We are a performance group that builds machines for its own live shows. We need a radio-controlled sled, driven by two long screws, that crosses the paved yards where we play, ahead, astern and sideways. It carries a turret that fires a jet of carbon dioxide, a camera that looks along the jet, and a changing load of stage equipment.

It works outdoors in dust and light rain, away from mains power. Between shows it rides in a truck, and a crane lifts it with our four-sling spreader. The jet uses our own gas cylinders: 8 in (203 mm) diameter, 518 mm to the top of the dome, CGA 320 outlet. The camera has a 1/4-20 socket.

Our workshop has saws, a mill, a press, welding sets and a lathe that takes 1 m. Firms nearby cast, mould, print, cut, spin, plate, cut gears and make circuit boards.

| Need | Target or limit |
|---|---|
| Volume | 1 a year |
| Size in use | 2.4 m long, 1.6 m wide, 2.4 m high at most |
| Mass without show equipment | 1,000 kg at most |
| Speed ahead and astern | 1.4 m/s at least |
| Speed sideways | 1.5 m/s at most |
| Parking, power off | holds on a fall of 1 in 50 |
| Clear height under chassis | 40 mm at least |
| Show equipment | 150 kg |
| Fittings on the nozzle | 2 kg |
| Turret pan | 150° each way, 40°/s at least |
| Jet tilt | -10° to 45°, 25°/s at least |
| Jet | 8 bar, leaving 1.4 m up or higher |
| Running time | 1 h at a mean 4 kW, 48 V |
| Knocks in transport | 2 g |
| Emergency stop | by radio and from both sides; cuts drive and gas |
| Materials and bought parts | $30,000 |

The designer's answer:

**1. What the sled has to bear**

At the limits the sled weighs 1,000 + 150 kg, or 11.3 kN. Each screw carries half. I design for that weight, for 2 g knocks, and for a lift in which two of the four slings take everything.

**2. Screws that roll on paving**

A plain steel flight would scrape. At a 155 mm radius and 5 turns a second its edge moves at 4.9 m/s, and with friction of 0.6 that wastes 0.6 × 11.3 kN × 4.9 m/s = 33 kW. So the flight carries free rollers along its edge, with axes square to the flight. They roll along the flight and grip across it.

The pitch is 268 mm and the rollers sit on a 129 mm radius, so the lead angle is 18.3°. One turn moves the sled 2π × 155.2 × tan 18.3° = 322 mm. At 300 rpm that is 1.6 m/s.

**3. Rollers in the gaps of the turn before**

With 12 rollers a turn they would line up in rows 30° apart, and the axle would rise and fall by 129 × (1 - cos 15°), or about 4 mm. With 12.5 a turn the rows are 14.4° apart and the movement is about 1 mm. The price is three rollers in a row, not six. If only two of them touch, each takes 2.8 kN of weight and, with friction of 0.6, 1.7 kN of thrust at its rim. The static rating is 10 kN; the two loads together are to be tested.

Traction acts along the roller's axis, so I buy track rollers with double-row angular contact bearings. There are 75 on each rotor.

**4. A true rotor from a short lathe**

The finished rotor is 1.99 m long and can't be turned after welding. Its core is drawn-over-mandrel tube, 165.1 × 6.35 mm, whose bore is true to its outside. Each end stub is turned first and carries two discs, 140 mm apart, that slip into that bore.

The flight is 15 segments of 144°. Being under half a turn, each is laid on the core from the side. A rolled continuous flight would need a special mill for one machine.

**5. Turning the screws and holding them**

Grip sets the torque. With friction of 0.6, slipping one rotor takes 0.6 × 5.65 kN × sin 18.3° × 0.155 m = 165 N m. A 5 kW, 3,000 rpm motor gives 15.9 N m. Through a 5:1 bevel box, a 2:1 chain and 90% efficiency that is 143 N m rated and 430 N m for seconds.

An in-line gearbox (135 mm) with motor, brake and encoder (326 mm) behind the rear beam would take the sled past 2.4 m. So the drives stand above the rails and chains run down to the rotors. Peak chain pull is 430 / 0.091 = 4.7 kN; ANSI 60 chain breaks at about 31 kN.

The rear bearing is clamped between a shoulder and the sprocket and takes the thrust. At the front the stub's shoulder stands 5 mm clear of the bearing. Spring-applied brakes of 36 N m hold 360 N m at each rotor.

**6. An hour without mains**

Four 12 V, 100 Ah batteries hold 4.8 kWh, but lead-acid gives only about 60% of that in one hour. Batteries alone would mean a second string of four, 124 kg more, and nothing to charge them away from mains. I add a bought 5 kW generating set: it carries the mean load and the batteries carry the peaks.

The batteries hang low in a tray between two straps. In a 2 g knock 150 kg pulls with 2.9 kN, shared by both straps. At the front strap's bolt holes that gives about 170 MPa. A 12.7 mm strap would reach about 270 MPa and yield, so the straps are 15.9 mm.

**7. A welded frame that can be slung**

Aluminium would save mass that the limit doesn't ask for, and the price aim decides for S235 tube. The rails are 88.9 × 50.8 × 4.76 mm. If the whole 920 kg that they carry bore at mid-length at 2 g, they would see about 145 MPa.

Slings shackle to four lugs. Half the weight on one lug shears two paths of 15 × 3 mm at 63 MPa. S235 shears at about 210 MPa, 3.3 times that, and lifting asks for about 5. The lugs need 6.35 mm walls, which gives 30 MPa and leaves room for the rear pair, which take more than half because the mass lies behind the middle. The two eyes on the rails are for lashing, or for raising one side.

**8. Three feet for the platform**

A square platform on four legs would need shimming on a welded frame. Three feet always seat, so two beams form a V on one rear post and two legs. With 265 kg at mid-span each 57 × 3 mm beam sees about 41 MPa.

**9. Panning round the leads**

A central pan shaft would stand where the leads must rise. A slewing ring leaves the middle open, and because travel is limited a hanging loop does without slip rings.

I allow 5 kg m² for the turret, which takes 16 N m to reach speed in 0.25 s. The worm gearmotor and chain give 60 N m at 45°/s, and the worm holds without a brake. Switches act at 150°; rubber-sleeved posts stop the turret at 156°.

**10. Gas and tilt on one line**

The way out to the jet is 10 mm wide and the way in 6 mm, so the jet can pass 2.8 times what the regulator line supplies. A certified 25 l receiver stores gas for each burst. It is rated for 16 bar and a relief valve opens at 10.

The barrel's axis crosses both the tilt and the pan axis, so the jet's recoil turns neither. The head and 2 kg of fittings need about 12 N m. A 500 N screw actuator on a lever of 122 to 196 mm gives at least 61 N m, and at least 29°/s.

Its foot stands on a 25.4 mm post in the narrow gap between the tank and the cylinder. With the actuator's peak and a 2 g knock together the post sees about 190 MPa.

**11. One loop that stops everything**

The radio's stop contact, a mushroom button on each side and the isolator's auxiliary contact lie in series. Opening the loop drops the contactor, sets the brakes, shuts the gas valve and stops the engine. The control board also limits sideways travel, where one turn covers 975 mm.

**12. Making one machine**

- Frame, legs and platform: sawn tube, MIG-welded.
- Plates, gussets, decks and straps: laser-cut, some with bends; no tooling.
- Flights: laser-cut sectors, pressed to the helix, welded, then drilled and reamed in a jig.
- Stubs, discs, hub, spool and bushes: turned.
- Manifold and head block: sawn aluminium bar, drilled and tapped.
- Bought: rollers, bearings, chains, gearmotors, generating set, electrics (the control board apart), vessels and valves.

**13. Assembly and service**

1. Weld the frame with its hangers, decks, legs and post.
2. Build the rotors on trestles and lift them into the slotted bearing plates.
3. Fit the bearings, gearmotors, shafts, guards and chains.
4. Slide in the battery tray; fit the generating set and electrics.
5. Bolt on the platform with its pan drive, then the turret, vessels, head and mast.
6. Lay leads and hoses; test the stop loop.

With the front strap off, the two rear tray bolts out and a skate beneath, the batteries draw out forward. With its band off, the gas cylinder lifts 67 mm out of its cup.

**14. Check against the brief**

- Volume: met; only the flights' press blocks and a few drill jigs are made for it.
- Size: met; 2.09 m long with the head at 45°, 1.39 m wide, 2.13 m high at -10°.
- Mass: not shown. The pieces add up to about 950 kg before gas and fuel, too close to 1,000 for an estimate. A full sum with both must come before steel is cut, and the finished sled is to be weighed.
- Speed ahead and astern: met, 1.6 m/s without slip.
- Speed sideways: to be tested; it rests on the board's setting. At 300 rpm a fault there would give 4.9 m/s, so a separate speed monitor must open the stop loop before the sled passes 1.5 m/s sideways.
- Parking: to be tested. Free rollers grip poorly sideways, and I expect about 2° against the 1.1° asked. On any cross slope I would add chocks.
- Clear height: met, 46 mm under the chain guards.
- Show equipment: met; 41 MPa in the platform's beams, or 82 if one beam bore it all, where S235 yields at 235; less in the legs and post.
- Nozzle fittings: met; with 2 kg the tilt needs about 12 N m and has at least 61.
- Pan: met, 150° each way at 45°/s.
- Tilt: met, full range at 29°/s or more.
- Camera: met; it rides on the head, parallel to the barrel, on a 1/4-20 stud.
- Your gas cylinders: met; the cup is 205.6 mm wide inside for their 203, and the regulator's inlet is CGA 320.
- Jet: height met, 1.57 m at the lowest tilt. The receiver holds 8 bar when a burst starts; how fast that falls is to be tested. With up to 2.8 times as much going out as in, it falls at once, so the receiver must be charged above 8 bar, a second regulator must hold the jet at 8, and the 14 mm nozzle must become narrower than the 10 mm way to it, where about half the pressure would be lost. The charge, the relief setting, the nozzle's bore and the length of a burst have to be worked out.
- Running time: power is met, 5 kW against 4; fuel for the hour is to be tested.
- Knocks: to be tested; the straps, the turret post and the rear post's foot have the least margin.
- Emergency stop: met in the circuit; to be proved before each show.
- Dust and rain: to be tested; the control case sheds rain but isn't sealed. Dust will get in, so it must become a sealed one.
- Price: not costed; materials and bought parts must be priced against the $30,000 before any are ordered. Mild steel, laser-cut blanks and catalogue drives serve it.

Two trade-offs remain. The sled changes heading only by skidding, because all rollers of a rotor share one lead angle. And the low guards suit only shallow ramps, about 5° until tried; otherwise it is lifted.

The model that follows doesn't have these changes yet. Don't build from it until the thicker lugs and the speed monitor are in, as people could be hurt without them. The second regulator, the narrower nozzle and the sealed case can follow before the first show.

design.py (build123d, millimetres) builds the pieces and their assembly, and ends with product, the parts list, where each made piece names the folder of its shop programs. Its other words: bodies: what moves as one, the first standing still; joins: how the copies of a body hold; joints: a tree, each at 0 in the pose drawn; loops: pins that close a linkage; couples: gears, screws, belts and cables; rolls: how it runs on the floor; cables: drawn only; order: each copy with the way it comes from, and how far; show: about six seconds of the product at work; along: threaded on before the wire is fixed; carries: the load of its use; yearly: how many are made in a year; spec: the ratings, loads, sizes and flows of such a product; drives: what moves each axis; tools: tool points with their payload; unit: two parts of one bought reducer or screw. Part 1 of 5:

FILE: design.py
"""A radio-controlled steel sled on two roller-edged screws, with a gas-jet turret."""
import math
from functools import cache

from build123d import *


# ---------------------------------------------------------------- stock and standard sizes
GAUGE_16, GAUGE_14, GAUGE_11 = 1.52, 1.9, 3.04
PLATE_3_16, PLATE_1_4, PLATE_5_16, PLATE_3_8, PLATE_5_8 = 4.76, 6.35, 7.94, 9.53, 15.88
HEAVY_WALL, LIGHT_WALL = 4.76, 3
TUBE_CORNER = 1.5  # outer corner radius of square tube, in walls
CLEAR = {3: 3.4, 4: 4.5, 5: 5.5, 6: 6.6, 8: 9, 10: 11, 12: 13.5, 14: 16, 16: 17.5}
COARSE = {3: 0.5, 4: 0.7, 5: 0.8, 6: 1, 8: 1.25, 10: 1.5, 12: 1.75, 14: 2, 16: 2}
HEXAGON = {5: (8, 3.5, 4.7, 6.2), 6: (10, 4, 5.2, 7), 8: (13, 5.3, 6.8, 9.2), 10: (16, 6.4, 8.4, 11.4),
           12: (18, 7.5, 10.8, 14.4), 14: (21, 8.8), 16: (24, 10), 20: (30, 12.5)}  # flats, head, nut, locknut
THIN_NUT = {12: 6, 20: 10}
SOCKET = {3: (5.5, 2.5), 4: (7, 3), 5: (8.5, 4), 6: (10, 5), 8: (13, 6), 10: (16, 8)}  # head, key
WASHER = {6: (6.4, 12, 1.6), 10: (10.5, 20, 2), 14: (15, 28, 2.5)}
G_QUARTER, G_HALF, CAMERA_THREAD = (13.16, 1.337), (20.96, 1.814), (6.35, 1.27)  # ISO 228 G1/4 and G1/2, 1/4-20 UNC
BULKHEAD_HOLE = 12.3  # for M12 glands, sockets and switches
VENT_D = 7
SIDES = (-1, 1)  # near and far, or rear and front

# ---------------------------------------------------------------- frame
FRAME_L, FRAME_W, RAIL_TOP, RAIL_H, RAIL_W = 1830, 1220, 450, 88.9, 50.8
RAIL_Z, RAIL_FOOT = RAIL_TOP - RAIL_H / 2, RAIL_TOP - RAIL_H
RAIL_Y, BEAM_X = (FRAME_W - RAIL_W) / 2, (FRAME_L - RAIL_W) / 2
BAY_X, BAY_Y = FRAME_L / 2 - RAIL_W, FRAME_W / 2 - RAIL_W
CROSS, CROSS_XS = 50.8, (-635, -276, 441)  # the generating set has 20 mm at each end to move on its mounts
BEARER_Y, BEARER_TOP = 190, RAIL_TOP - CROSS
BEARER_L, BEARER_X = CROSS_XS[2] - CROSS_XS[1] + CROSS, (CROSS_XS[1] + CROSS_XS[2]) / 2
HANGER_W, HANGER_FOOT = 101.6, 231
BEARING_PLATE_W, SHAFT_SLOT = 146, 66
GUSSET_L, GUSSET_H, GUSSET_Y = 70, 55, 580
LUG, FRONT_LUG_H, REAR_LUG_H, REAR_LUG_Y = 50.8, 110, 165, 345
SHACKLE_HOLE, SHACKLE_DROP = 18, 24
EYE_X, EYE_Y, EYE_D, EYE_BORE, EYE_RISE = -107, 594, 64, 36, 28
LEG_X, LEG_T, LEG_W, LEG_SPLAY, LEG_HOLE_D, LEG_HOLES = 405, 63.5, 101.6, 15, 12, (110, 224)
PLATFORM_Z = 740
LEG_TOP = PLATFORM_Z - 2 * PLATE_1_4
LEG_L, LEG_FOOT_Y = (LEG_TOP - RAIL_TOP) / math.cos(math.radians(LEG_SPLAY)), FRAME_W / 2 - 56
PAD_L, PAD_W, PAD_Y, PAD_BOLTS = 190, 220, 585, ((-75, -85), (75, -85))
REAR_PAD_L, REAR_PAD_W, REAR_PAD_X, REAR_PAD_BOLTS = 130, 240, -862, ((0, -102), (0, 102))
REAR_POST_X = -FRAME_L / 2 + LEG_T / 2

# ---------------------------------------------------------------- rotors
AXLE_Y, AXLE_Z = 520, 155.2
CORE_D, CORE_WALL, CORE_L = 165.1, 6.35, 1640  # drawn-over-mandrel tube, whose bore is true to its outside
PITCH, TURNS, FLIGHT_START, FLIGHT_R, FLIGHT_T = 268, 6, -794, 145, PLATE_3_8
# The half roller sets each turn's rollers in the gaps of the turn before: 25 rows of three, on which the axle rises and falls 1 mm.
ROLLERS_A_TURN, ROLLERS_A_SEGMENT, ROLLER_CIRCLE_R = 12.5, 5, 129
ROLLER_STEP, SEGMENTS = 360 / ROLLERS_A_TURN, round(TURNS * ROLLERS_A_TURN / ROLLERS_A_SEGMENT)
SEGMENT_ANGLE = ROLLERS_A_SEGMENT * ROLLER_STEP  # under half a turn, so a segment is laid on the core from the side
FLIGHT_BORE_R, FLIGHT_SWEEP = CORE_D / 2 + 0.15, SEGMENT_ANGLE - 0.1
ROOT_GAP, TACK_LAND = 1, 4  # two segments meet on a land by the core, which sets the gap of their butt weld
RISE = PITCH / math.tau  # per radian
LEAD_ANGLE = math.degrees(math.atan(RISE / ROLLER_CIRCLE_R))
SEAT_D, SEAT_SET, FLIGHT_TRIM, STUD_HOLE = 36, 0.5, 6, 20.1
NUT_SEAT, STUD_SEAT = FLIGHT_T / 2 - SEAT_SET, FLIGHT_T / 2 + SEAT_SET  # from the middle of the flight
ROLLER_D, ROLLER_W, ROLLER_EDGE, ROLLER_GAP, STUD_HEAD_D = 52, 24, 1.5, 0.8, 31
STUD_THREAD, STUD_PLAIN, ROLLER_STUD_L = (20, 1.5), 6, 23
ROTOR_PHASE = 47.9  # from the top to the start of the flight: one row of rollers stands on the ground
STUB_D, JOURNAL_D, IDLE_END_D, IDLE_END = 60.325, 49.98, 35, 1027  # journal 50 h6
# Two discs, a span apart on each stub, are turned to slip into the core's bore as measured, and hold the journal on its axis
DISC_D, DISC_PILOT_D, DISC_PILOT_L, DISC_SPAN, DISC_VENT_R = 159, CORE_D - 2 * CORE_WALL - 0.2, 7, 140, 55
DISC_BORE, PILOT_BORE, PILOT_NOSE_D, DISC_PLAY = 51, 45, 149, 0.05
STUB_SEAT = CORE_L / 2 - DISC_PILOT_L + PLATE_5_8
PILOT_SEAT = STUB_SEAT - DISC_SPAN
STUB_START = PILOT_SEAT - PLATE_5_8 - 7
UNIT_SIDE, UNIT_BOLTS, UNIT_FLANGE, UNIT_RING = 143, 111, 16, (3, 54.6)  # UCF210 flange unit
UNIT_BOLT, UNIT_SCREW_Z = 14, 47
DRIVE_SHOULDER, IDLE_SHOULDER, IDLE_STEP = BAY_X + UNIT_RING[0], BAY_X - 2, 935
SPROCKET_X, HUB_L, TOOTH_W = BAY_X + UNIT_RING[1], 45, 11.1
DRIVE_END, END_BOLT_DEPTH, END_WASHER_D = SPROCKET_X + HUB_L - 2, 28, 70
ROTOR_KEY, ROTOR_KEY_X, ROTOR_KEY_DEPTH = (14, 9, 36), SPROCKET_X + 21, 5.5  # DIN 6885

# ---------------------------------------------------------------- rotor drives
DRIVE_CHAIN = dict(pitch=19.05, roller=11.91, inside=12.7, plate=4.8, high=17)  # ANSI 60
ROTOR_TEETH, JACK_TEETH, GEARBOX_RATIO = 30, 15, 5
CHAIN_X = -(SPROCKET_X + HUB_L - TOOTH_W / 2)
PEDESTAL, PEDESTAL_L, PEDESTAL_THREAD, SHIM_T, PILLOW_H, PILLOW_BOLTS, PILLOW_FOOT = 50.8, 165, 24, 3.42, 42.9, 121, 17  # UCP206-20
JACK_Z = RAIL_TOP + PEDESTAL + SHIM_T + PILLOW_H
CHAIN_CENTRES = JACK_Z - AXLE_Z
JACK_D, JACK_START, JACK_L = 31.75, -SPROCKET_X - HUB_L, 480
JACK_KEY, JACK_KEY_XS, JACK_KEY_DEPTH = (6.35, 6.35, 38.1), (22.5, 440), 3.5  # ANSI B17.1 for a shaft of 1 1/4 in
MOTOR_PLATE_X, MOTOR_PLATE_R, MOTOR_PLATE_TAB = CROSS_XS[0] + CROSS / 2, 90, 42
GEARBOX_X, GEARBOX_R, GEARBOX_L, GEARBOX_BOLT, TENSION_TRAVEL = MOTOR_PLATE_X + PLATE_3_8, 88, 135, 48, 10
MOTOR_AXIS, MOTOR_D, MOTOR_SPAN, BRAKE_END, ENCODER_END = 75, 170, (105, 335), 396, 431
GUARD_T, GUARD_W, GUARD_RS, GUARD_ANGLE, GUARD_ANGLE_L, GUARD_SCREW_Y, GUARD_SCREW_UP = 2, 34.925, (108, 63), 25.4, 170, 32, 15
GUARD_STAY_Z, GUARD_STAY_L = 275, 200

# ---------------------------------------------------------------- power and control
DECK_T = PLATE_1_4  # one diameter of thread for the M6 screws
DECK_TOP, DECK_IN, DECK_OUT, DECK_REAR, NEAR_DECK_FRONT, FAR_DECK_FRONT = RAIL_TOP + DECK_T, 245, 582, CROSS_XS[1] - 15, 885, 440
FOOT_T = 4  # mounting feet of the bought electrical units
BATTERY, BATTERY_XS, TRAY_Z, TRAY_W, TRAY_H = (330, 172, 215), (-397, -52, 293, 638), 75, 232, 80
STRAP_W, STRAP_T, STRAP_SPAN, TRAY_BOLT_ZS = 76, PLATE_5_8, (90, 440), (108, 138)
STRAP_PAD, STRAP_PAD_Z, STRAP_BOLTS, STRAP_SHIM_T = (90, 64, 12.7), 406, (22, 17), GAUGE_14
END_PLATE, END_PLATE_FOOT = (244, 92, PLATE_3_8), TRAY_Z - 6
TRAY_ENDS = (MOTOR_PLATE_X + STRAP_T, BAY_X - STRAP_PAD[2] - STRAP_SHIM_T - STRAP_T)
TRAY_L, TRAY_X = TRAY_ENDS[1] - TRAY_ENDS[0] - 2 * END_PLATE[2], sum(TRAY_ENDS) / 2
BATTERY_TOP, CLAMP_BOLT_Y, CLAMP_BAR, TERMINAL_X = TRAY_Z + GAUGE_11 + BATTERY[2], 98, (220, 38), 125
NEST, BATTERY_PLAY, CLAMP_ROD_L, CLAMP_ROD_OUT = (1390, 216), 2.5, 250, 13  # the pockets take a case that is 2 mm over size and swells
NEST_X, BATTERY_CORNER = sum(BATTERY_XS) / len(BATTERY_XS), 8
POCKET = (BATTERY[0] + 2 * BATTERY_PLAY, BATTERY[1] + 2 * BATTERY_PLAY, BATTERY_CORNER + BATTERY_PLAY)
SET_Z, SET_MOUNT_XS, SET_MOUNT_H, SET_FOOT_T = 480, (-150, 290), 25, 10
SET_STUD_L, SOCKET_WAY_D = 28, 25
EXHAUST_X, EXHAUST_Y, MUFFLER_X, MUFFLER_Z, MUFFLER_D, MUFFLER_WALL, MUFFLER_SPAN = 90, -105, 200, 683, 63.5, 1.6, (-38, 368)
PIPE_D, PIPE_WALL, PIPE_HOLE, PIPE_BEND_R, PIPE_END_Y, EXHAUST_BOLT = 25.4, 2, 25.7, 51, 110, 26
GASKET_T, PIPE_PORT_D, PIPE_PORT_YS, BAFFLE_PLAY, BAFFLE_HOLES = 1.5, 12, (35, 60, 85), 0.3, (10, 21, 6)  # holes: diameter, radius, count
STAY_T, STAY_SPAN, STAY_FOOT, STAY_SCREW_YS, STAY_SCREW_Z, STAY_EAR_T = PLATE_3_16, (42, 200), 611, (57, 135), 624, 22
STAY_X = MUFFLER_X - STAY_T / 2
CONTROLLER_X, CONTROLLER_Y, CONTROLLER_Z, CONTROLLER_BOLTS = -5, 300, 555, (100, 55)
HEAT_PLATE, HEAT_PLATE_R, HEAT_PLATE_SCREWS = (224, 75, 180), 7, ((-80, 55), (80, 55))  # length, foot, height
STOP_AT, RECEIVER_AT, DYNAMOTOR_AT = (-178, 450), (181, -535), (465, 160)
FUSE_AT, CHARGE_FUSE_AT, ISOLATOR_AT, CONTACTOR_AT, RESISTOR_AT = (260, 325), (260, 272), (320, 420), (110, 490), (110, 548)
SMALL_FUSE_AT, CONTROL_FUSE_AT, RELAY_AT = (378, 410), (414, 410), (270, -295)
FEET = {"stop": ((-45, 0), (45, 0)), "receiver": ((-95, 20), (95, 20)), "dynamotor": ((15, -72), (15, 72)), "fuse": ((-62, 0), (62, 0)),
        "isolator": ((0, -40), (0, 40)), "contactor": ((-48, 0), (48, 0)), "small fuse": ((0, -36), (0, 36)),
        "resistor": ((-48, 0), (48, 0)), "relay": ((-38, 0), (38, 0))}
CASE, CASE_AT, CASE_R, LID_H, LID_PLAY = (360, 280, 52), (658, -418), 2, 26, 0.7
CASE_SCREWS = [(x, y) for x in (-150, 150) for y in (-110, 110)]
LID_SCREW_X, LID_SCREW_Z, GLAND_Z, GLAND_YS = 130, 39, 17, tuple(range(-66, 115, 30))
BOARD, BOARD_AT, STANDOFF_H, PLUG_X, SUPPLY_PLUG_Y = (110, 190, 1.6), (-60, 24), 8, -40, -20
BOARD_HOLES = [(x * (BOARD[0] / 2 - 5), y * (BOARD[1] / 2 - 5)) for x in SIDES for y in (-1, 0, 1)]
CONVERTER_AT, CONVERTER_FEET = (90, 20), ((0, -42), (0, 42))
RAIL_TIE_X, RAIL_TIE, ENGINE_LEAD = -335, (5, 1.3), 4

# ---------------------------------------------------------------- platform and pan drive
BEAM, BEAM_ROOT, BEAM_ANGLE, BEAM_L = 57.15, (-880, 33), 24.6, 1408
BEAM_Z, BEAM_SLOPE = PLATFORM_Z + BEAM / 2, math.tan(math.radians(BEAM_ANGLE))
TIE_X, PAN_X, PAN_DECK_SPAN, PAN_DECK_BORE, PLUG_ALONG = -190, -485, (-720, -165), 70, 915
RING_D, RING_SPLIT, RING_BORE, RING_H, RING_LIFT, RING_BOLTS, OUTER_BOLT_R, INNER_BOLT_R = 250, 186, 120, 22, 4, 6, 110, 76
PAN_CHAIN = dict(pitch=12.7, roller=7.92, inside=7.95, plate=3, high=11.5)  # ANSI 40
PAN_TEETH, PINION_TEETH, PAN_CENTRES, PAN_SPROCKET_Z = 72, 15, 212.4, PLATFORM_Z + RING_LIFT + RING_H
PAN_MOTOR_BOLT, PAN_SHAFT_D, PAN_SHAFT_HOLE, PAN_MOTOR_TURN, PAN_MOTOR_SLOT = 27, 15, 26, 225, 4
STOP_R, STOP_ANGLE, LIMIT_ANGLE, STOP_POST_D, STOP_POST_H, SLEEVE, PEG_D, PEG_H, SPIGOT_D, SPIGOT_L = 170, 164, 153.5, 19.05, 73, (14, 26, 17), 19.05, 15, 12, 8
LIMIT_GAP = 2  # the peg's edge trips a switch at 150 degrees and meets a post at 156
COVER_SPAN, COVER_PLAY, COVER_SCREWS, COVER_SPACER = (-20, 260), 36, [(x, side * y) for x, y in ((40, 170), (225, 110)) for side in SIDES], (12.7, 3, 40)
PAN_RANGE, TILT_RANGE = (-150, 150), (-10, 45)

# ---------------------------------------------------------------- turret
TURRET_Z, TURRET_HALF, TURRET_SPAN, TURRET_BORE = 816, 120, (-600, -45), 116
TURRET_TOP = TURRET_Z + PLATE_3_8
HUB_D, HUB_BORE, HUB_SPIGOTS, HUB_H = 176, 80, (12, 6), TURRET_Z - PAN_SPROCKET_Z - PLATE_1_4
CUP_D, CUP_WALL, CUP_H, CYLINDER_X, CYLINDER_D, CYLINDER_H = 209.55, 2, 67, -162, 203.2, 518  # cup and band take a DOT-3AL cylinder of 8 in
TANK_D, TANK_Z, TANK_FOOT, SKIRT_SCREW_Z, SKIRT_PORT_Z, SKIRT_PORT_D = 372, 1128, 915, 935, 899, 24
SKIRT_BORE = CUP_D - 2 * LIGHT_WALL
SKIRT_TOP, TANK_FOOT_D = TANK_Z - math.sqrt(TANK_D**2 - SKIRT_BORE**2) / 2 - 0.1, SKIRT_BORE - 0.2
NECK_D, NECK_TOP, NECK_FLANGE_D, NECK_BOLT_R, GAS_BORE = 84, 1450, 160, 66, 19
RIB_SPAN, RIB_H, EARTH_AT = (-570, CYLINDER_X), 54, (-204, 846)
SHELF_Z, SHELF, AMPLIFIER, AMPLIFIER_AT, AMPLIFIER_SCREWS = 852, (170, 155), (178, 104, 86), (-495, -212), ((-65, -30), (65, -30), (-65, 30), (65, 30))
POST, POST_TOP = 25.4, 1245
POST_X = CYLINDER_X - CUP_D / 2 - POST / 2
BAND_Z, BAND_W, BAND_GAP, BAND_EAR, BAND_BEND_R, BAND_BOLT = 1148, 86, 8, 132, 3, 121
CLEVIS_Z, CLEVIS_R, CLEVIS_L, PIN_D, PIN_HOLE, PIN_GRIP, PIN_L = 1275, 12.7, 135, 10, 10.1, 38.1, 40
PIN_HEAD, PIN_THREAD = (16, 7), (8, 13)  # ISO 7379
VALVE_Z, REGULATOR_Y = 1392, 144

# ---------------------------------------------------------------- head and mast
SPOOL_H, SPOOL_FOOT, SPOOL_D = 30, 10, 102
SEAL, SEAL_DEPTH = (25, 3), 2.3  # O-ring
MANIFOLD_Z, MANIFOLD_SPAN, MANIFOLD_W, MANIFOLD_H, MANIFOLD_SCREW, PORT_DEPTH = NECK_TOP + SPOOL_H, (-622, -445), 76.2, 44.45, 26, 14
PORT_Z, MANIFOLD_TOP, INLET_Y = MANIFOLD_Z + MANIFOLD_H / 2, MANIFOLD_Z + MANIFOLD_H, -62
TILT_X, TILT_Z, TILT_D, BUSH_D, BUSH_COLLAR = -590, 1618, 16, 22, (30, 2.8)
CHEEK_R, CHEEK_W, CHEEK_FOOT, CHEEK_PATTERN, POT_SCREW_R, POT_SHAFT_D, POT_FLAT = 50, 62, MANIFOLD_Z + 3, (18, 10), 25, 8, (1, 14)
BUFFER_AT, BUFFER = (-493, 21), (20, 35)  # stops the head below its range
TILT_STOP_DROP, TILT_STOP_L, TILT_SLEEVE = 63, 100, (16, 70)  # a sleeved pin through the cheeks, on which the head's underside lands at 47 degrees
BLOCK, HEAD_SPAN, NOZZLE_SPAN, NOZZLE_D, TIE_ROD, HEAD_PORT_X = 69.85, (-55, 125), (255, 299), 14, 26, 90  # along the head, from the tilt axis
BARREL_D, BARREL_WALL, BARREL_SEAT, BARREL_SEAL = 57.15, 6.35, 5, (44, 3)  # an O-ring under each end
ROD_PIN, ROD_LUG_T, ROD_LUG_H, ROD_LUG_START, ROD_LUG_SCREWS, ROD_EYE_R = (190, -50), 12.7, 22, 62, (74, 108), 12
MAST_X, MAST_D, MAST_WALL, MAST_TOP, MAST_ROD_L, MAST_ROD_DEPTH, MAST_THREAD = 5, 15.875, 2.5, 1764, 345, 15, 17.5
BOX, BOX_L, CAP_T, CAP_STEP, BOX_GLAND_Y, BOX_GLAND_ZS, BOX_SCREW_ZS, ARM_SCREW_ZS = 57.15, 198, 5, 3, -12, (32, 62), (25, 145), (132, 156)
BOX_Z = MAST_TOP + CAP_T
ARM_W, ARM_L, ARM_DROP, ARM_TOP, ARM_T, ARM_R, ANTENNA_OUT, CAMERA_OUT = 32, 128, 58, 1948, PLATE_3_16, 5, 38, 112
CAMERA_POST_D, CAMERA_POST_H, CAMERA_COLLAR, CAMERA = 14, 110, (28, 72, 86), (95, 45, 48)

X, Y, Z = Vector(1, 0, 0), Vector(0, 1, 0), Vector(0, 0, 1)
BASE = (Align.CENTER, Align.CENTER, Align.MIN)
HANGING = (Align.CENTER, Align.CENTER, Align.MAX)


# ================================================================ helpers
def at(origin, z=Z, x=None):
    """A place: the piece's origin, and the ways of its z and x axes."""
    return Plane(origin=origin, z_dir=z, x_dir=x or (Y if abs(Vector(z).X) > 0.9 else X)).location


def polar(radius, angle):
    return radius * math.cos(math.radians(angle)), radius * math.sin(math.radians(angle))


def bolt_circle(radius, count, start=0):
    return [polar(radius, start + 360 * k / count) for k in range(count)]


def corners(x, y):
    return [(i * x, j * y) for i in SIDES for j in SIDES]


def beam_y(x):
    """Half the platform's width, to the middle of a beam."""
    return BEAM_ROOT[1] + (x - BEAM_ROOT[0]) * BEAM_SLOPE


def tube_section(width, height, wall):
    with BuildSketch() as section:
        RectangleRounded(width, height, TUBE_CORNER * wall)
        RectangleRounded(width - 2 * wall, height - 2 * wall, (TUBE_CORNER - 1) * wall, mode=Mode.SUBTRACT)
    return section.sketch


def square_tube(width, height, wall, length, mitres=(0, 0), holes=()):
    """Tube along z from 0, its ends mitred about y; holes are (place, diameter) through one wall."""
    with BuildPart() as tube:
        with BuildSketch(Plane.XY.offset(-width)):
            add(tube_section(width, height, wall))
        extrude(amount=length + 2 * width)
        split(bisect_by=Plane(Rot(0, -mitres[0], 0)), keep=Keep.TOP)
        split(bisect_by=Plane(Pos(0, 0, length) * Rot(0, -mitres[1], 0)), keep=Keep.BOTTOM)
        for place, diameter in holes:
            with Locations(place):
                Cylinder(diameter / 2, 4 * wall, mode=Mode.SUBTRACT)
    return tube.part


def ring(outside, bore, length, start=0):
    with BuildPart() as part:
        with BuildSketch(Plane.XY.offset(start)):
            Circle(outside / 2)
            Circle(bore / 2, mode=Mode.SUBTRACT)
        extrude(amount=length)
    return part.part


def turned(*outline):
    """A round body about z, from its half section as (radius, z)."""
    with BuildPart() as part:
        with BuildSketch(Plane.XZ):
            Polygon(*outline, align=None)
        revolve(axis=Axis.Z)
    return part.part


def rod(origin, way, diameter, length):
    """A plain cylinder from a point along a way: a boss to add or a bore to subtract."""
    return Solid.make_cylinder(diameter / 2, length, Plane(origin=origin, z_dir=way))


def drilled(origin, way, diameter, depth, core=None, core_depth=None):
    """A blind hole with the drill's point; with a core, a thread over its deeper tapping drill."""
    radius, floor = (core or diameter) / 2, core_depth or depth
    thread = [(diameter / 2, 0), (diameter / 2, depth), (radius, depth)] if core else [(radius, 0)]
    return Plane(origin=origin, z_dir=way).location * turned((0, 0), *thread, (radius, floor), (0, floor + 0.6 * radius))


def tapped(origin, way, size, depth):
    return drilled(origin, way, size, depth, size - COARSE[size], depth + 3 * COARSE[size])


def folded_channel(plane, length, width, height, thickness, radius):
    """Sheet with two sides folded up, its underside on z = 0 and its section in the plane."""
    with BuildPart() as channel:
        with BuildSketch(plane):
            with Locations((0, height)):
                RectangleRounded(width, 2 * height, radius + thickness)
                RectangleRounded(width - 2 * thickness, 2 * (height - thickness), radius, mode=Mode.SUBTRACT)
            Rectangle(width, height, align=(Align.CENTER, Align.MIN), mode=Mode.INTERSECT)
        extrude(amount=length / 2, both=True)
    return channel.part


def folded_tray(length, width, height, thickness, radius):
    """Sheet with four sides folded up, its underside on z = 0, and open corners."""
    with BuildPart() as tray:
        for plane, across, along in ((Plane.YZ, width, length), (Plane.XZ, length, width)):
            add(folded_channel(plane, along - 2 * (radius + thickness), across, height, thickness, radius))
    return tray.part


def folded_angle(length, foot, height, thickness, radius):
    """Sheet with one bend along x: the foot lies on z = 0 toward +y, the upright's back on y = 0."""
    with BuildPart() as angle:
        with BuildSketch(Plane.YZ):
            with Locations((foot, height)):
                RectangleRounded(2 * foot, 2 * height, radius + thickness)
                RectangleRounded(2 * (foot - thickness), 2 * (height - thickness), radius, mode=Mode.SUBTRACT)
            Rectangle(foot, height, align=Align.MIN, mode=Mode.INTERSECT)
        extrude(amount=length / 2, both=True)
    return angle.part


def pitch_radius(chain, teeth):
    return chain["pitch"] / 2 / math.sin(math.pi / teeth)


def sprocket_outline(chain, teeth):
    """Roller seats, with a gap on +x, and flanks struck from the neighbouring rollers."""
    step, seat = 360 / teeth, chain["roller"] / 2 + 0.2
    first, second = (Vector(polar(pitch_radius(chain, teeth), a)) for a in (0, step))
    along, out = (second - first).normalized(), (first + second).normalized()
    flank, tip = chain["pitch"] - seat, 0.3 * chain["pitch"]
    reach = math.sqrt(flank**2 - tip**2)
    foot, heel = first + along * seat, second - along * seat
    tips = second - along * reach + out * tip, first + along * reach + out * tip
    with BuildLine() as tooth:
        ThreePointArc((foot.X, -foot.Y), (first.X - seat, 0), foot)
        RadiusArc(foot, tips[0], -flank)
        Line(*tips)
        RadiusArc(tips[1], heel, -flank)
    with BuildSketch() as outline:
        make_face([edge.rotate(Axis.Z, k * step) for k in range(teeth) for edge in tooth.edges()])
    return outline.sketch


def roller_chain(chain, wheels, seated, straight, centres):
    """A closed chain in the xy plane round a wheel at the origin and a smaller one on +x. seated: links to each side of a wheel's crown."""
    large = [Vector(polar(pitch_radius(chain, wheels[0]), 180 - k * 360 / wheels[0])) for k in range(seated[0] + 1)]
    small = [Vector(polar(pitch_radius(chain, wheels[1]), k * 360 / wheels[1])) + X * centres for k in range(seated[1], -1, -1)]
    half = large + [large[-1] + (small[0] - large[-1]) * k / straight for k in range(1, straight)] + small
    pins = half + [Vector(p.X, -p.Y) for p in half[-2:0:-1]]
    with BuildSketch() as plates:
        with Locations(*[Location((a + b) / 2, math.degrees(math.atan2((b - a).Y, (b - a).X))) for a, b in zip(pins, pins[1:] + pins)]):
            Rectangle(chain["pitch"], 0.6 * chain["high"])
        with Locations(*pins):
            Circle(chain["high"] / 2)
    with BuildPart() as part:
        with BuildSketch():
            with Locations(*pins):
                Circle(chain["roller"] / 2)
        extrude(amount=chain["inside"] / 2, both=True)
        for start in (chain["inside"] / 2, -chain["inside"] / 2 - chain["plate"]):
            with BuildSketch(Plane.XY.offset(start)):
                add(plates.sketch)
            extrude(amount=chain["plate"])
    return part.part


def keyway(key, diameter, depth, z):
    """A round-ended key or its seat, sunk by depth into the +x side of a shaft along z."""
    with BuildPart() as slot:
        with BuildSketch(Plane.YZ.offset(diameter / 2 - depth)):
            with Locations((0, z)):
                SlotOverall(key[2], key[0], rotation=90)
        extrude(amount=key[1])
    return slot.part


def hub_keyway(key, diameter, depth, length, start=0):
    """The through keyway on the +x side of a bought hub."""
    return Solid.make_box(diameter / 2 - depth + key[1] + 0.3, key[0] + 0.2, length, Plane((0, -key[0] / 2 - 0.1, start)))


def feet(points, width, size=6):
    """The foot strip of a bought unit, with its two screw holes."""
    with BuildPart() as strip:
        with BuildSketch():
            SlotArc(Edge.make_line(*points), width)
            with Locations(*points):
                Circle(CLEAR[size] / 2, mode=Mode.SUBTRACT)
        extrude(amount=FOOT_T)
    return strip.part


# ================================================================ standard parts
def hexagon(flats, height, start=0):
    with BuildPart() as part:
        with BuildSketch(Plane.XY.offset(start)):
            RegularPolygon(flats / 2, 6, major_radius=False)
        extrude(amount=height)
    return part.part


def shank(size, length):
    return turned((0, 0), (size / 2, 0), (size / 2, 0.6 - length), (size / 2 - 0.6, -length), (0, -length))


@cache
def hex_bolt(size, length):
    with BuildPart() as bolt:
        add(hexagon(*HEXAGON[size][:2]))
        add(shank(size, length))
    return bolt.part


@cache
def cap_screw(size, length):
    head, key = SOCKET[size]
    with BuildPart() as screw:
        Cylinder(head / 2, size, align=BASE)
        add(hexagon(key, size, 0.45 * size), mode=Mode.SUBTRACT)
        add(shank(size, length))
    return screw.part


@cache
def pan_screw(size, length):
    head, high = {3: (5.6, 2.4), 4: (8, 3.1)}[size]
    with BuildPart() as screw:
        add(turned((0, 0), (head / 2, 0), (head / 2, 0.45 * high), (0.3 * head, high), (0, high)))
        with Locations((0, 0, high)):
            Box(0.5 * head, 0.6, high, mode=Mode.SUBTRACT)
            Box(0.6, 0.5 * head, high, mode=Mode.SUBTRACT)
        add(shank(size, length))
    return screw.part


@cache
def set_screw(size, length):
    with BuildPart() as screw:
        add(shank(size, length))
        add(hexagon(size / 2, size / 2, -size / 2), mode=Mode.SUBTRACT)
    return screw.part


@cache
def locknut(size):
    flats, _, height, overall = HEXAGON[size]
    with BuildPart() as nut:
        add(hexagon(flats, height))
        with Locations((0, 0, height)):
            Cone(0.47 * flats, 0.4 * flats, overall - height, align=BASE)
        Hole(size / 2)
    return nut.part


@cache
def thin_nut(size):
    with BuildPart() as nut:
        add(hexagon(HEXAGON[size][0], THIN_NUT[size]))
        Hole(size / 2)
    return nut.part


@cache
def washer(size):
    bore, outside, thickness = WASHER[size]
    return ring(outside, bore, thickness)


@cache
def shoulder_bolt(head, shoulder, thread):
    """Each of the three is (diameter, length); the origin lies under the head."""
    with BuildPart() as bolt:
        Cylinder(head[0] / 2, head[1], align=BASE)
        add(hexagon(shoulder[0] / 2, head[1], 0.35 * head[1]), mode=Mode.SUBTRACT)
        Cylinder(shoulder[0] / 2 - 0.02, shoulder[1], align=HANGING)
        add(shank(thread[0], shoulder[1] + thread[1]))
    return bolt.part


@cache
def make_gland():
    with BuildPart() as gland:
        add(turned((0, -8), (6, -8), (6, 5.5), (8.35, 5.5), (8.35, 16), (6, 22), (0, 22)))
        add(hexagon(15, 3.5))
        Hole(3.4)
    return gland.part


@cache
def make_dome_nut():
    with BuildPart() as nut:
        add(hexagon(16, 8))
        add(rod((0, 0, 8), Z, 15.2, 4.4))
        with Locations((0, 0, 12.4)):
            Sphere(7.6, arc_size1=0, align=None)
        Cylinder(5, 12, align=BASE, mode=Mode.SUBTRACT)
    return nut.part


@cache
def make_clinch_nut():
    return turned((2, -0.9), (2.7, -0.9), (2.7, 0), (3.95, 0), (3.95, 2), (2, 2))


@cache
def make_standoff():
    return ring(4.2, 3, STANDOFF_H)


@cache
def make_dowel():
    return turned((0, 0), (2.4, 0), (3, 0.6), (3, 19.4), (2.4, 20), (0, 20))


@cache
def o_ring(bore, cord):
    with BuildPart() as seal:
        Torus((bore + cord) / 2, cord / 2)
    return seal.part


# ================================================================ frame
def rail_tube(length, holes=()):
    """A rail or end beam: x is inboard, y is up; it is vented underneath."""
    vent = (at((0, -RAIL_H / 2, RAIL_W * 4), -Y), VENT_D)
    return square_tube(RAIL_W, RAIL_H, HEAVY_WALL, length - RAIL_W, (45, -45), [vent, *holes])


GUARD_SCREW_YS = [side * AXLE_Y + k * GUARD_SCREW_Y for side in SIDES for k in SIDES]
CROSS_VENT = (at((0, -CROSS / 2, 2 * CROSS), -Y), VENT_D)


@cache
def make_side_rail():
    return rail_tube(FRAME_L)


@cache
def make_front_beam():
    return rail_tube(FRAME_W)


@cache
def make_rear_beam():
    return rail_tube(FRAME_W, [(at((-RAIL_W / 2, 0, RAIL_Y + y), -X), 5) for y in GUARD_SCREW_YS])


@cache
def make_crossmember():
    return square_tube(CROSS, CROSS, HEAVY_WALL, 2 * BAY_Y, holes=[CROSS_VENT])


@cache
def make_bearer():
    """Each mount's nut is reached through a hole underneath."""
    seats = [(at((0, side * CROSS / 2, x - BEARER_X + BEARER_L / 2), side * Y), d) for x in SET_MOUNT_XS for side, d in zip(SIDES, (SOCKET_WAY_D, CLEAR[10]))]
    return square_tube(CROSS, CROSS, HEAVY_WALL, BEARER_L, holes=seats)


@cache
def make_front_hanger():
    return square_tube(RAIL_W, HANGER_W, HEAVY_WALL, RAIL_FOOT - HANGER_FOOT)


@cache
def make_rear_hanger():
    seats = [(at((-RAIL_W / 2, side * GUARD_SCREW_Y, GUARD_STAY_Z - HANGER_FOOT), -X), 5) for side in SIDES]
    return square_tube(RAIL_W, HANGER_W, HEAVY_WALL, RAIL_FOOT - HANGER_FOOT, holes=seats)


@cache
def make_bearing_plate():
    """The rotor's shaft is lifted into the slot; the four tapped holes suit a UCF210 unit."""
    with BuildPart() as plate:
        with BuildSketch() as outline:
            with Locations((0, -BEARING_PLATE_W / 2)):
                Rectangle(BEARING_PLATE_W, RAIL_FOOT - AXLE_Z + BEARING_PLATE_W / 2, align=(Align.CENTER, Align.MIN))
            fillet(outline.vertices().group_by(Axis.Y)[0], 16)
            with Locations((0, -BEARING_PLATE_W / 2)):
                SlotCenterToCenter(BEARING_PLATE_W, SHAFT_SLOT, rotation=90, mode=Mode.SUBTRACT)
        extrude(amount=PLATE_5_8)
        with GridLocations(UNIT_BOLTS, UNIT_BOLTS, 2, 2):
            Hole(UNIT_BOLT / 2)
    return plate.part


@cache
def make_gusset():
    with BuildPart() as gusset:
        with BuildSketch():
            Polygon((0, 0), (0, -GUSSET_H), (8, -GUSSET_H), (GUSSET_L, -8), (GUSSET_L, 0), align=None)
        extrude(amount=PLATE_3_8, dir=Z)
    return gusset.part


def corner_lug(height):
    """The machine is lifted by four slings from a spreader, each shackled to the inboard wall of a lug; the lower hole drains it."""
    holes = [(at((-LUG / 2, 0, z), -X), diameter) for z, diameter in ((12, VENT_D), (height - SHACKLE_DROP, SHACKLE_HOLE))]
    return square_tube(LUG, LUG, LIGHT_WALL, height, holes=holes)


@cache
def make_front_lug():
    return corner_lug(FRONT_LUG_H)


@cache
def make_rear_lug():
    return corner_lug(REAR_LUG_H)


@cache
def make_lifting_eye():
    """For lashing, or to raise one side; the two lie too near the centre of mass to hang the machine from."""
    with BuildPart() as eye:
        with BuildSketch():
            Rectangle(EYE_D, EYE_RISE, align=(Align.CENTER, Align.MIN))
            with Locations((0, EYE_RISE)):
                Circle(EYE_D / 2)
            Rectangle(EYE_D, 2 * EYE_D, align=(Align.CENTER, Align.MIN), mode=Mode.INTERSECT)
            with Locations((0, EYE_RISE)):
                Circle(EYE_BORE / 2, mode=Mode.SUBTRACT)
        extrude(amount=PLATE_3_8)
    return eye.part


@cache
def make_leg():
    """x is inboard; both ends are level when it leans out."""
    holes = [(at((side * LEG_W / 2, 0, z), side * X), LEG_HOLE_D) for z in LEG_HOLES for side in SIDES]
    return square_tube(LEG_W, LEG_T, LIGHT_WALL, LEG_L, (-LEG_SPLAY, -LEG_SPLAY), holes)


@cache
def make_rear_post():
    return square_tube(LEG_T, LEG_W, LIGHT_WALL, LEG_TOP - RAIL_TOP, holes=[(at((-LEG_T / 2, 0, 12), -X), VENT_D)])


def bolting_pad(length, width, bolts):
    with BuildPart() as pad:
        with BuildSketch():
            RectangleRounded(length, width, 8)
        extrude(amount=PLATE_1_4)
        with Locations(*bolts):
            Hole(CLEAR[12] / 2)
    return pad.part


@cache
def make_leg_pad():
    return bolting_pad(PAD_L, PAD_W, PAD_BOLTS)


@cache
def make_rear_pad():
    return bolting_pad(REAR_PAD_L, REAR_PAD_W, REAR_PAD_BOLTS)


def spread(centre, points):
    return [(centre[0] + x, centre[1] + y) for x, y in points]


CONVERTER_SCREWS = spread(CONVERTER_AT, CONVERTER_FEET)


def deck_screws(side):
    """Where the M6 screws of the units on a deck go in."""
    plate = [(CONTROLLER_X + x, side * (CONTROLLER_Y - PLATE_3_16 + y)) for x, y in HEAT_PLATE_SCREWS]
    near = [("receiver", RECEIVER_AT), ("relay", RELAY_AT)]
    far = [("dynamotor", DYNAMOTOR_AT), ("fuse", FUSE_AT), ("fuse", CHARGE_FUSE_AT), ("isolator", ISOLATOR_AT), ("contactor", CONTACTOR_AT), ("resistor", RESISTOR_AT),
           ("small fuse", SMALL_FUSE_AT), ("small fuse", CONTROL_FUSE_AT)]
    units = [*(near if side < 0 else far), ("stop", (STOP_AT[0], side * STOP_AT[1]))]
    return plate + [point for name, centre in units for point in spread(centre, FEET[name])]


@cache
def make_near_deck():
    """It lies on the rail, two crossmembers and the front beam, notched for the leg and the corner lug."""
    with BuildPart() as deck:
        with BuildSketch() as outline:
            with Locations((DECK_REAR, -DECK_OUT)):
                Rectangle(NEAR_DECK_FRONT - DECK_REAR, DECK_OUT - DECK_IN, align=Align.MIN)
            with Locations((LEG_X, -LEG_FOOT_Y)):
                Rectangle(LEG_T + 24, LEG_W + 28, mode=Mode.SUBTRACT)
            with Locations((BEAM_X, -RAIL_Y)):
                Rectangle(LUG + 24, LUG + 24, mode=Mode.SUBTRACT)
            fillet(outline.vertices(), 5)
        extrude(amount=DECK_T)
        with Locations(*deck_screws(-1)):
            Hole(6 / 2)
        with Locations(*spread(CASE_AT, CASE_SCREWS + CONVERTER_SCREWS)):
            Hole(5 / 2)
    return deck.part


@cache
def make_far_deck():
    """Its inboard tongue carries the dynamotor."""
    with BuildPart() as deck:
        with BuildSketch() as outline:
            with Locations((DECK_REAR, DECK_IN)):
                Rectangle(FAR_DECK_FRONT - DECK_REAR, DECK_OUT - DECK_IN, align=Align.MIN)
            with Locations((CROSS_XS[2] - 20, DYNAMOTOR_AT[1] - 90)):
                Rectangle(100, 190, align=Align.MIN)
            with Locations((LEG_X, LEG_FOOT_Y)):
                Rectangle(LEG_T + 24, LEG_W + 28, mode=Mode.SUBTRACT)
            fillet(outline.vertices(), 5)
        extrude(amount=DECK_T)
        with Locations(*deck_screws(1)):
            Hole(6 / 2)
    return deck.part


@cache
def make_motor_plate():
    """Origin on the jack shaft, x inboard; the upright slots set the chain's tension."""
    drop, step = JACK_Z - RAIL_TOP, AXLE_Y - BAY_Y + 2
    with BuildPart() as plate:
        with BuildSketch():
            Circle(MOTOR_PLATE_R)
            Rectangle(2 * MOTOR_PLATE_R, drop, align=(Align.CENTER, Align.MAX))
            with Locations((step, -drop)):
                Rectangle(MOTOR_PLATE_R - step, MOTOR_PLATE_TAB, align=(Align.MIN, Align.MAX))
            SlotCenterToCenter(TENSION_TRAVEL, 62, rotation=90, mode=Mode.SUBTRACT)
            with Locations(*corners(GEARBOX_BOLT, GEARBOX_BOLT)):
                SlotCenterToCenter(TENSION_TRAVEL, CLEAR[10], rotation=90, mode=Mode.SUBTRACT)
        extrude(amount=PLATE_3_8)
    return plate.part


@cache
def make_pedestal():
    with BuildPart() as block:
        Box(PEDESTAL_L, PEDESTAL, PEDESTAL, align=HANGING)
        for side in SIDES:
            add(tapped((side * PILLOW_BOLTS / 2, 0, 0), -Z, UNIT_BOLT, PEDESTAL_THREAD), mode=Mode.SUBTRACT)
    return block.part


@cache
def make_shim():
    with BuildPart() as shim:
        with BuildSketch():
            RectangleRounded(PEDESTAL_L, PEDESTAL - 2, 3)
        extrude(amount=SHIM_T)
        with GridLocations(PILLOW_BOLTS, 0, 2, 1):
            Hole(CLEAR[UNIT_BOLT] / 2)
    return shim.part


STRAP_HOLES = corners(*STRAP_BOLTS)


def strap(holes):
    """Thick enough to hold the batteries fore and aft in a knock of 2 g."""
    with BuildPart() as plate:
        with BuildSketch():
            with Locations((0, STRAP_SPAN[0])):
                RectangleRounded(STRAP_W, STRAP_SPAN[1] - STRAP_SPAN[0], 4, align=(Align.CENTER, Align.MIN))
        extrude(amount=STRAP_T)
        with Locations(*[(0, z) for z in TRAY_BOLT_ZS], *holes):
            Hole(CLEAR[10] / 2)
    return plate.part


@cache
def make_tray_strap():
    return strap([])


@cache
def make_front_strap():
    """With a skate under the tray and this strap unbolted, the batteries draw out forward under the beam."""
    return strap(spread((0, STRAP_PAD_Z), STRAP_HOLES))


def strap_seat(width, thickness, hole):
    with BuildPart() as plate:
        with BuildSketch():
            RectangleRounded(width, STRAP_PAD[1], 4)
        extrude(amount=thickness)
        with Locations(*STRAP_HOLES):
            Hole(hole / 2)
    return plate.part


@cache
def make_strap_pad():
    return strap_seat(STRAP_PAD[0], STRAP_PAD[2], 10)


@cache
def make_strap_shim():
    """It is cut from the gauge that fills what the welded frame leaves."""
    return strap_seat(STRAP_W, STRAP_SHIM_T, CLEAR[10])


CLAMP_BOLTS = [(x, side * CLAMP_BOLT_Y) for x in BATTERY_XS for side in SIDES]
TRAY_BEND_R = 3


@cache
def make_battery_tray():
    """A channel, whose floor and both sides are welded to the end plates."""
    with BuildPart() as tray:
        add(folded_channel(Plane.YZ, TRAY_L, TRAY_W, TRAY_H, GAUGE_11, TRAY_BEND_R))
        with Locations(*spread((-TRAY_X, 0), CLAMP_BOLTS)):
            Hole(CLEAR[8] / 2)
    return tray.part


@cache
def make_tray_end():
    with BuildPart() as plate:
        with BuildSketch():
            with Locations((0, END_PLATE_FOOT)):
                RectangleRounded(*END_PLATE[:2], 6, align=(Align.CENTER, Align.MIN))
        extrude(amount=END_PLATE[2])
        with Locations(*[(0, z) for z in TRAY_BOLT_ZS]):
            Hole(10 / 2)
    return plate.part


@cache
def make_battery_nest():
    """It lies in the tray and keeps each battery from sliding."""
    with BuildPart() as nest:
        with BuildSketch():
            RectangleRounded(*NEST, 6)
            with Locations(*[(x - NEST_X, 0) for x in BATTERY_XS]):
                RectangleRounded(*POCKET, mode=Mode.SUBTRACT)
        extrude(amount=PLATE_3_16)
        with Locations(*spread((-NEST_X, 0), CLAMP_BOLTS)):
            Hole(CLEAR[8] / 2)
    return nest.part


@cache
def make_nest_liner():
    """Sponge strip of 4 mm, drawn as the battery squeezes it; it takes up the case's tolerance and keeps the steel edge from chafing it"""
    with BuildPart() as liner:
        with BuildSketch():
            RectangleRounded(*POCKET)
            RectangleRounded(*BATTERY[:2], BATTERY_CORNER, mode=Mode.SUBTRACT)
        extrude(amount=PLATE_3_16)
    return liner.part


@cache
def make_clamp_bar():
    with BuildPart() as bar:
        with BuildSketch():
            RectangleRounded(*CLAMP_BAR, 6)
        extrude(amount=PLATE_1_4)
        with GridLocations(2 * CLAMP_BOLT_Y, 0, 2, 1):
            Hole(CLEAR[8] / 2)
    return bar.part


# ================================================================ rotors
def flight_half(radius):
    """Half the flight's thickness, measured along the rotor."""
    return FLIGHT_T / 2 * math.hypot(1, RISE / radius)


def helical(section, hand, angle=FLIGHT_SWEEP):
    """A length of the helix with a section given as (radius, z); hand is 1 for right and -1 for left."""
    with BuildPart() as turn:
        with BuildLine() as path:
            Helix(PITCH, PITCH * angle / 360, ROLLER_CIRCLE_R, lefthand=hand < 0)
        with BuildSketch(Plane.XZ):
            Polygon(*section, align=None)
        sweep(path=path.line, is_frenet=True)
    return turn.part


def along_helix(hand, angle):
    return Rot(0, 0, hand * angle) * Pos(0, 0, PITCH * angle / 360)


def roller_seats(hand, segments=1):
    """The middle of each roller hole, z square to the flight and toward the front."""
    return [along_helix(hand, (k + 0.5) * ROLLER_STEP) * Pos(ROLLER_CIRCLE_R, 0, 0) * Rot(hand * LEAD_ANGLE, 0, 0) for k in range(segments * ROLLERS_A_SEGMENT)]


def flight_segment(hand):
    rim = FLIGHT_R + FLIGHT_TRIM
    inner, outer = flight_half(FLIGHT_BORE_R), flight_half(rim)
    with BuildPart() as flight:
        add(helical([(FLIGHT_BORE_R, -inner), (rim, -outer), (rim, outer), (FLIGHT_BORE_R, inner)], hand))
        with Locations(*[along_helix(hand, angle) for angle in (0, SEGMENT_ANGLE)]), Locations((FLIGHT_BORE_R + TACK_LAND, 0, 0)):
            Box(FLIGHT_R, ROOT_GAP, 4 * FLIGHT_T, align=(Align.MIN, Align.CENTER, Align.CENTER), mode=Mode.SUBTRACT)
        with Locations(*roller_seats(hand)):
            with Locations((0, 0, -STUD_SEAT)):
                Cylinder(SEAT_D / 2, 4, align=BASE)  # a flat seat, set through by the press
            with Locations((0, 0, NUT_SEAT)):
                Cylinder(SEAT_D / 2, 4, align=BASE, mode=Mode.SUBTRACT)
            Cylinder(STUD_HOLE / 2, 3 * FLIGHT_T, mode=Mode.SUBTRACT)
        Cylinder(FLIGHT_R, 2 * PITCH, rotation=(0, 0, -hand * 90), mode=Mode.INTERSECT)
    return flight.part


@cache
def make_right_flight():
    return flight_segment(1)


@cache
def make_left_flight():
    return flight_segment(-1)


@cache
def make_core():
    return ring(CORE_D, CORE_D - 2 * CORE_WALL, CORE_L, -CORE_L / 2)


DISC_LEAD, PILOT_LEAD = ([(bore / 2 + 1, 0), (bore / 2, 1)] for bore in (DISC_BORE, PILOT_BORE))
DISC_OUTLINE = [(DISC_PILOT_D / 2 - 1, 0), (DISC_PILOT_D / 2, 1), (DISC_PILOT_D / 2, DISC_PILOT_L), (DISC_D / 2, DISC_PILOT_L)]
PILOT_LAND = [*DISC_OUTLINE[:2], (DISC_PILOT_D / 2, DISC_PILOT_L - 1)]
PILOT_NOSE = [(PILOT_NOSE_D / 2, PLATE_5_8), (PILOT_NOSE_D / 2, DISC_PILOT_L + 2), PILOT_LAND[-1]]


def core_disc(outline, lead):
    with BuildPart() as disc:
        add(turned(*lead[::-1], *outline, (outline[-1][0], PLATE_5_8), (lead[-1][0], PLATE_5_8)))
        with Locations((DISC_VENT_R, 0)):
            Hole(VENT_D / 2)  # lets the hot air out while the core is welded
    return disc.part


@cache
def make_core_disc():
    """Its spigot enters the core, and its flange is welded on the core's end."""
    return core_disc(DISC_OUTLINE, DISC_LEAD)


@cache
def make_pilot_disc():
    """It is welded on the stub's inner end, z toward the middle of the rotor; its nose leads it into the core"""
    return core_disc([*PILOT_LAND, PILOT_NOSE[1]], PILOT_LEAD)


PILOT_SEAT_R, DISC_SEAT_R = ((bore - DISC_PLAY) / 2 for bore in (PILOT_BORE, DISC_BORE))
STUB_SPIGOT_OUTLINE = [(PILOT_SEAT_R - 1, STUB_START), (PILOT_SEAT_R, STUB_START + 1), (PILOT_SEAT_R, PILOT_SEAT), (DISC_SEAT_R - 0.5, PILOT_SEAT),
                       (DISC_SEAT_R, PILOT_SEAT + 0.5), (DISC_SEAT_R, STUB_SEAT), (STUB_D / 2, STUB_SEAT)]
DRIVE_OUTLINE = [(JOURNAL_D / 2 - 1, DRIVE_END), (JOURNAL_D / 2, DRIVE_END - 1), (JOURNAL_D / 2, DRIVE_SHOULDER), (STUB_D / 2, DRIVE_SHOULDER)]


@cache
def make_drive_stub():
    """z runs out from the middle of the rotor. The rotor is longer than the lathe, so the journal is turned before welding, true to the discs' seats"""
    with BuildPart() as stub:
        add(turned((0, DRIVE_END), *DRIVE_OUTLINE, *STUB_SPIGOT_OUTLINE[::-1], (0, STUB_START)))
        add(tapped((0, 0, DRIVE_END), -Z, 16, END_BOLT_DEPTH), mode=Mode.SUBTRACT)
        add(keyway(ROTOR_KEY, JOURNAL_D, ROTOR_KEY_DEPTH, ROTOR_KEY_X), mode=Mode.SUBTRACT)
    return stub.part


IDLE_OUTLINE = [(IDLE_END_D / 2 - 1, IDLE_END), (IDLE_END_D / 2, IDLE_END - 1), (IDLE_END_D / 2, IDLE_STEP), (JOURNAL_D / 2 - 1, IDLE_STEP),
                (JOURNAL_D / 2, IDLE_STEP - 1), (JOURNAL_D / 2, IDLE_SHOULDER), (STUB_D / 2, IDLE_SHOULDER)]


@cache
def make_idle_stub():
    return turned((0, IDLE_END), *IDLE_OUTLINE, *STUB_SPIGOT_OUTLINE[::-1], (0, STUB_START))


RACE_D, RACE_W, RUNNING_PLAY = 38, 14, 0.05  # the two rows of balls are drawn as one collar


@cache
def make_roller():
    """The track roller's thick outer ring; z = 0 is the middle."""
    bore, race, face, row = STUD_HEAD_D / 2 + RUNNING_PLAY, RACE_D / 2 + RUNNING_PLAY, ROLLER_W / 2, RACE_W / 2 + RUNNING_PLAY
    half = [(ROLLER_D / 2, face - ROLLER_EDGE), (ROLLER_D / 2 - ROLLER_EDGE, face), (bore, face), (bore, row), (race, row)]
    return turned(*half, *[(r, -z) for r, z in half[::-1]])

ROLLER_BACK = ROLLER_GAP + ROLLER_W / 2


@cache
def make_roller_stud():
    """Its head, with the hardened inner races, stands on z = 0; a key in the socket holds it while the nut is tightened."""
    with BuildPart() as stud:
        Cylinder(STUD_HEAD_D / 2, 2 * ROLLER_BACK, align=BASE)
        with Locations((0, 0, ROLLER_BACK)):
            Cylinder(RACE_D / 2, RACE_W)
        add(shank(STUD_THREAD[0], ROLLER_STUD_L))
        add(hexagon(10, 6, 2 * ROLLER_BACK - 6), mode=Mode.SUBTRACT)
    return stud.part


@cache
def make_end_washer():
    return ring(END_WASHER_D, CLEAR[16], PLATE_5_16)


@cache
def make_flange_housing():
    with BuildPart() as housing:
        with BuildSketch():
            RectangleRounded(UNIT_SIDE, UNIT_SIDE, 16)
        extrude(amount=UNIT_FLANGE)
        add(turned((0, 0), (58, 0), (58, UNIT_FLANGE), (54, 37), (50, 40), (0, 40)))
        with GridLocations(UNIT_BOLTS, UNIT_BOLTS, 2, 2):
            Hole(CLEAR[UNIT_BOLT] / 2)
        Hole(32)
        add(rod((0, 0, 11.97), Z, 78.06, 20.06), mode=Mode.SUBTRACT)
    return housing.part


@cache
def make_flange_ring():
    with BuildPart() as inner:
        add(ring(62.5, 50, UNIT_RING[1] - UNIT_RING[0], UNIT_RING[0]))
        add(ring(78, 50, 20, 12))
        add(rod((0, 0, UNIT_SCREW_Z), Y, 8, 40), mode=Mode.SUBTRACT)
    return inner.part


# ================================================================ rotor drives
def bought_sprocket(chain, teeth, width, hub, bore, key, depth, screw=None):
    """Type B sprocket: the hub stands on z = 0 and the teeth are at its far end."""
    with BuildPart() as sprocket:
        with BuildSketch(Plane.XY.offset(hub[1] - width)):
            add(sprocket_outline(chain, teeth))
        extrude(amount=width)
        Cylinder(hub[0] / 2, hub[1], align=BASE)
        Hole(bore / 2 + 0.01)
        add(hub_keyway(key, bore, depth, hub[1]), mode=Mode.SUBTRACT)
        if screw:
            add(rod((0, 0, screw[1]), -X, screw[0], hub[0]), mode=Mode.SUBTRACT)
    return sprocket.part


JACK_SPROCKET_SCREW, PILLOW_SCREW_Z, OUTPUT_SCREW_Z = (8, 14), 20, -24


@cache
def make_rotor_sprocket():
    return bought_sprocket(DRIVE_CHAIN, ROTOR_TEETH, TOOTH_W, (76, HUB_L), JOURNAL_D, ROTOR_KEY, ROTOR_KEY_DEPTH)


@cache
def make_jack_sprocket():
    return bought_sprocket(DRIVE_CHAIN, JACK_TEETH, TOOTH_W, (60, HUB_L), JACK_D, JACK_KEY, JACK_KEY_DEPTH, JACK_SPROCKET_SCREW)


@cache
def make_drive_chain():
    return roller_chain(DRIVE_CHAIN, (ROTOR_TEETH, JACK_TEETH), (8, 3), 21, CHAIN_CENTRES)


@cache
def make_rotor_key():
    return keyway(ROTOR_KEY, JOURNAL_D, ROTOR_KEY_DEPTH, 0)


@cache
def make_jack_key():
    return keyway(JACK_KEY, JACK_D, JACK_KEY_DEPTH, 0)


@cache
def make_jack_shaft():
    with BuildPart() as shaft:
        Cylinder(JACK_D / 2, JACK_L, align=BASE)
        chamfer(shaft.edges().filter_by(GeomType.CIRCLE), 1)
        for z in JACK_KEY_XS:
            add(keyway(JACK_KEY, JACK_D, JACK_KEY_DEPTH, z), mode=Mode.SUBTRACT)
    return shaft.part


@cache
def make_pillow_housing():
    """Origin on the shaft, which runs along z; x is up."""
    with BuildPart() as housing:
        with Locations((-PILLOW_H, 0, 0)):
            Box(PILLOW_FOOT, PEDESTAL_L, 48, align=(Align.MIN, Align.CENTER, Align.CENTER))
        with BuildSketch():
            Circle(41)
            Polygon((0, 41), (PILLOW_FOOT - PILLOW_H, 45), (PILLOW_FOOT - PILLOW_H, -45), (0, -41), align=None)
        extrude(amount=15, both=True)
        Hole(23)
        Cylinder(27.03, 16.06, mode=Mode.SUBTRACT)
        with BuildSketch(Plane.YZ):
            with GridLocations(PILLOW_BOLTS, 0, 2, 1):
                SlotOverall(20, 17)
        extrude(amount=-PILLOW_H, mode=Mode.SUBTRACT)
    return housing.part


@cache
def make_pillow_ring():
    with BuildPart() as inner:
        add(ring(44.5, JACK_D + 0.02, 40, -15))
        add(ring(54, JACK_D + 0.02, 16, -8))
        add(rod((0, 0, PILLOW_SCREW_Z), X, 6, 30), mode=Mode.SUBTRACT)
    return inner.part


@cache
def make_gearbox_housing():
    """Its flange face is z = 0, the output runs along z and the motor along x."""
    with BuildPart() as housing:
        add(turned((0, 0), (GEARBOX_R, 0), (GEARBOX_R, 30), (GEARBOX_R - 4, 33), (GEARBOX_R - 4, 88), (GEARBOX_R, 91), (GEARBOX_R, 104),
                   (74, 110), (72, GEARBOX_L - 6), (62, GEARBOX_L), (0, GEARBOX_L)))
        add(rod((0, 0, MOTOR_AXIS), X, 104, MOTOR_SPAN[0]))
        add(rod((MOTOR_SPAN[0] - 12, 0, MOTOR_AXIS), X, 146, 12))
        add(rod((0, 0, 26), Z, 152, 72), mode=Mode.SUBTRACT)
        add(rod((0, 0, MOTOR_AXIS), X, 34, MOTOR_SPAN[0]), mode=Mode.SUBTRACT)
        Hole(25.03)
        for x, y in corners(GEARBOX_BOLT, GEARBOX_BOLT):
            add(rod((x, y, 0), Z, 10, 22), mode=Mode.SUBTRACT)
    return housing.part


@cache
def make_gearbox_cover():
    with BuildPart() as cover:
        add(turned((0, GEARBOX_L), (48, GEARBOX_L), (48, GEARBOX_L + 16), (40, GEARBOX_L + 24), (0, GEARBOX_L + 27)))
        for x, y in bolt_circle(32, 4, 45):
            add(rod((x, y, GEARBOX_L + 10), Z, 11, 19))
    return cover.part


@cache
def make_gearbox_output():
    """The hollow shaft with its crown wheel, whose teeth aren't drawn."""
    bore = JACK_D / 2 + 0.01
    with BuildPart() as output:
        add(turned((bore, -32), (25, -32), (25, 26.05), (72, 26.05), (72, MOTOR_AXIS - 15), (50, MOTOR_AXIS - 15), (45, 45), (25, 45), (25, 90),
                   (30, 90), (30, 97.95), (25, 97.95), (25, 130), (bore, 130)))
        add(hub_keyway(JACK_KEY, JACK_D, JACK_KEY_DEPTH, 162, -32), mode=Mode.SUBTRACT)
        add(rod((0, 0, OUTPUT_SCREW_Z), Y, 8, 30), mode=Mode.SUBTRACT)
    return output.part


MOTOR_STUDS = (150, 200)
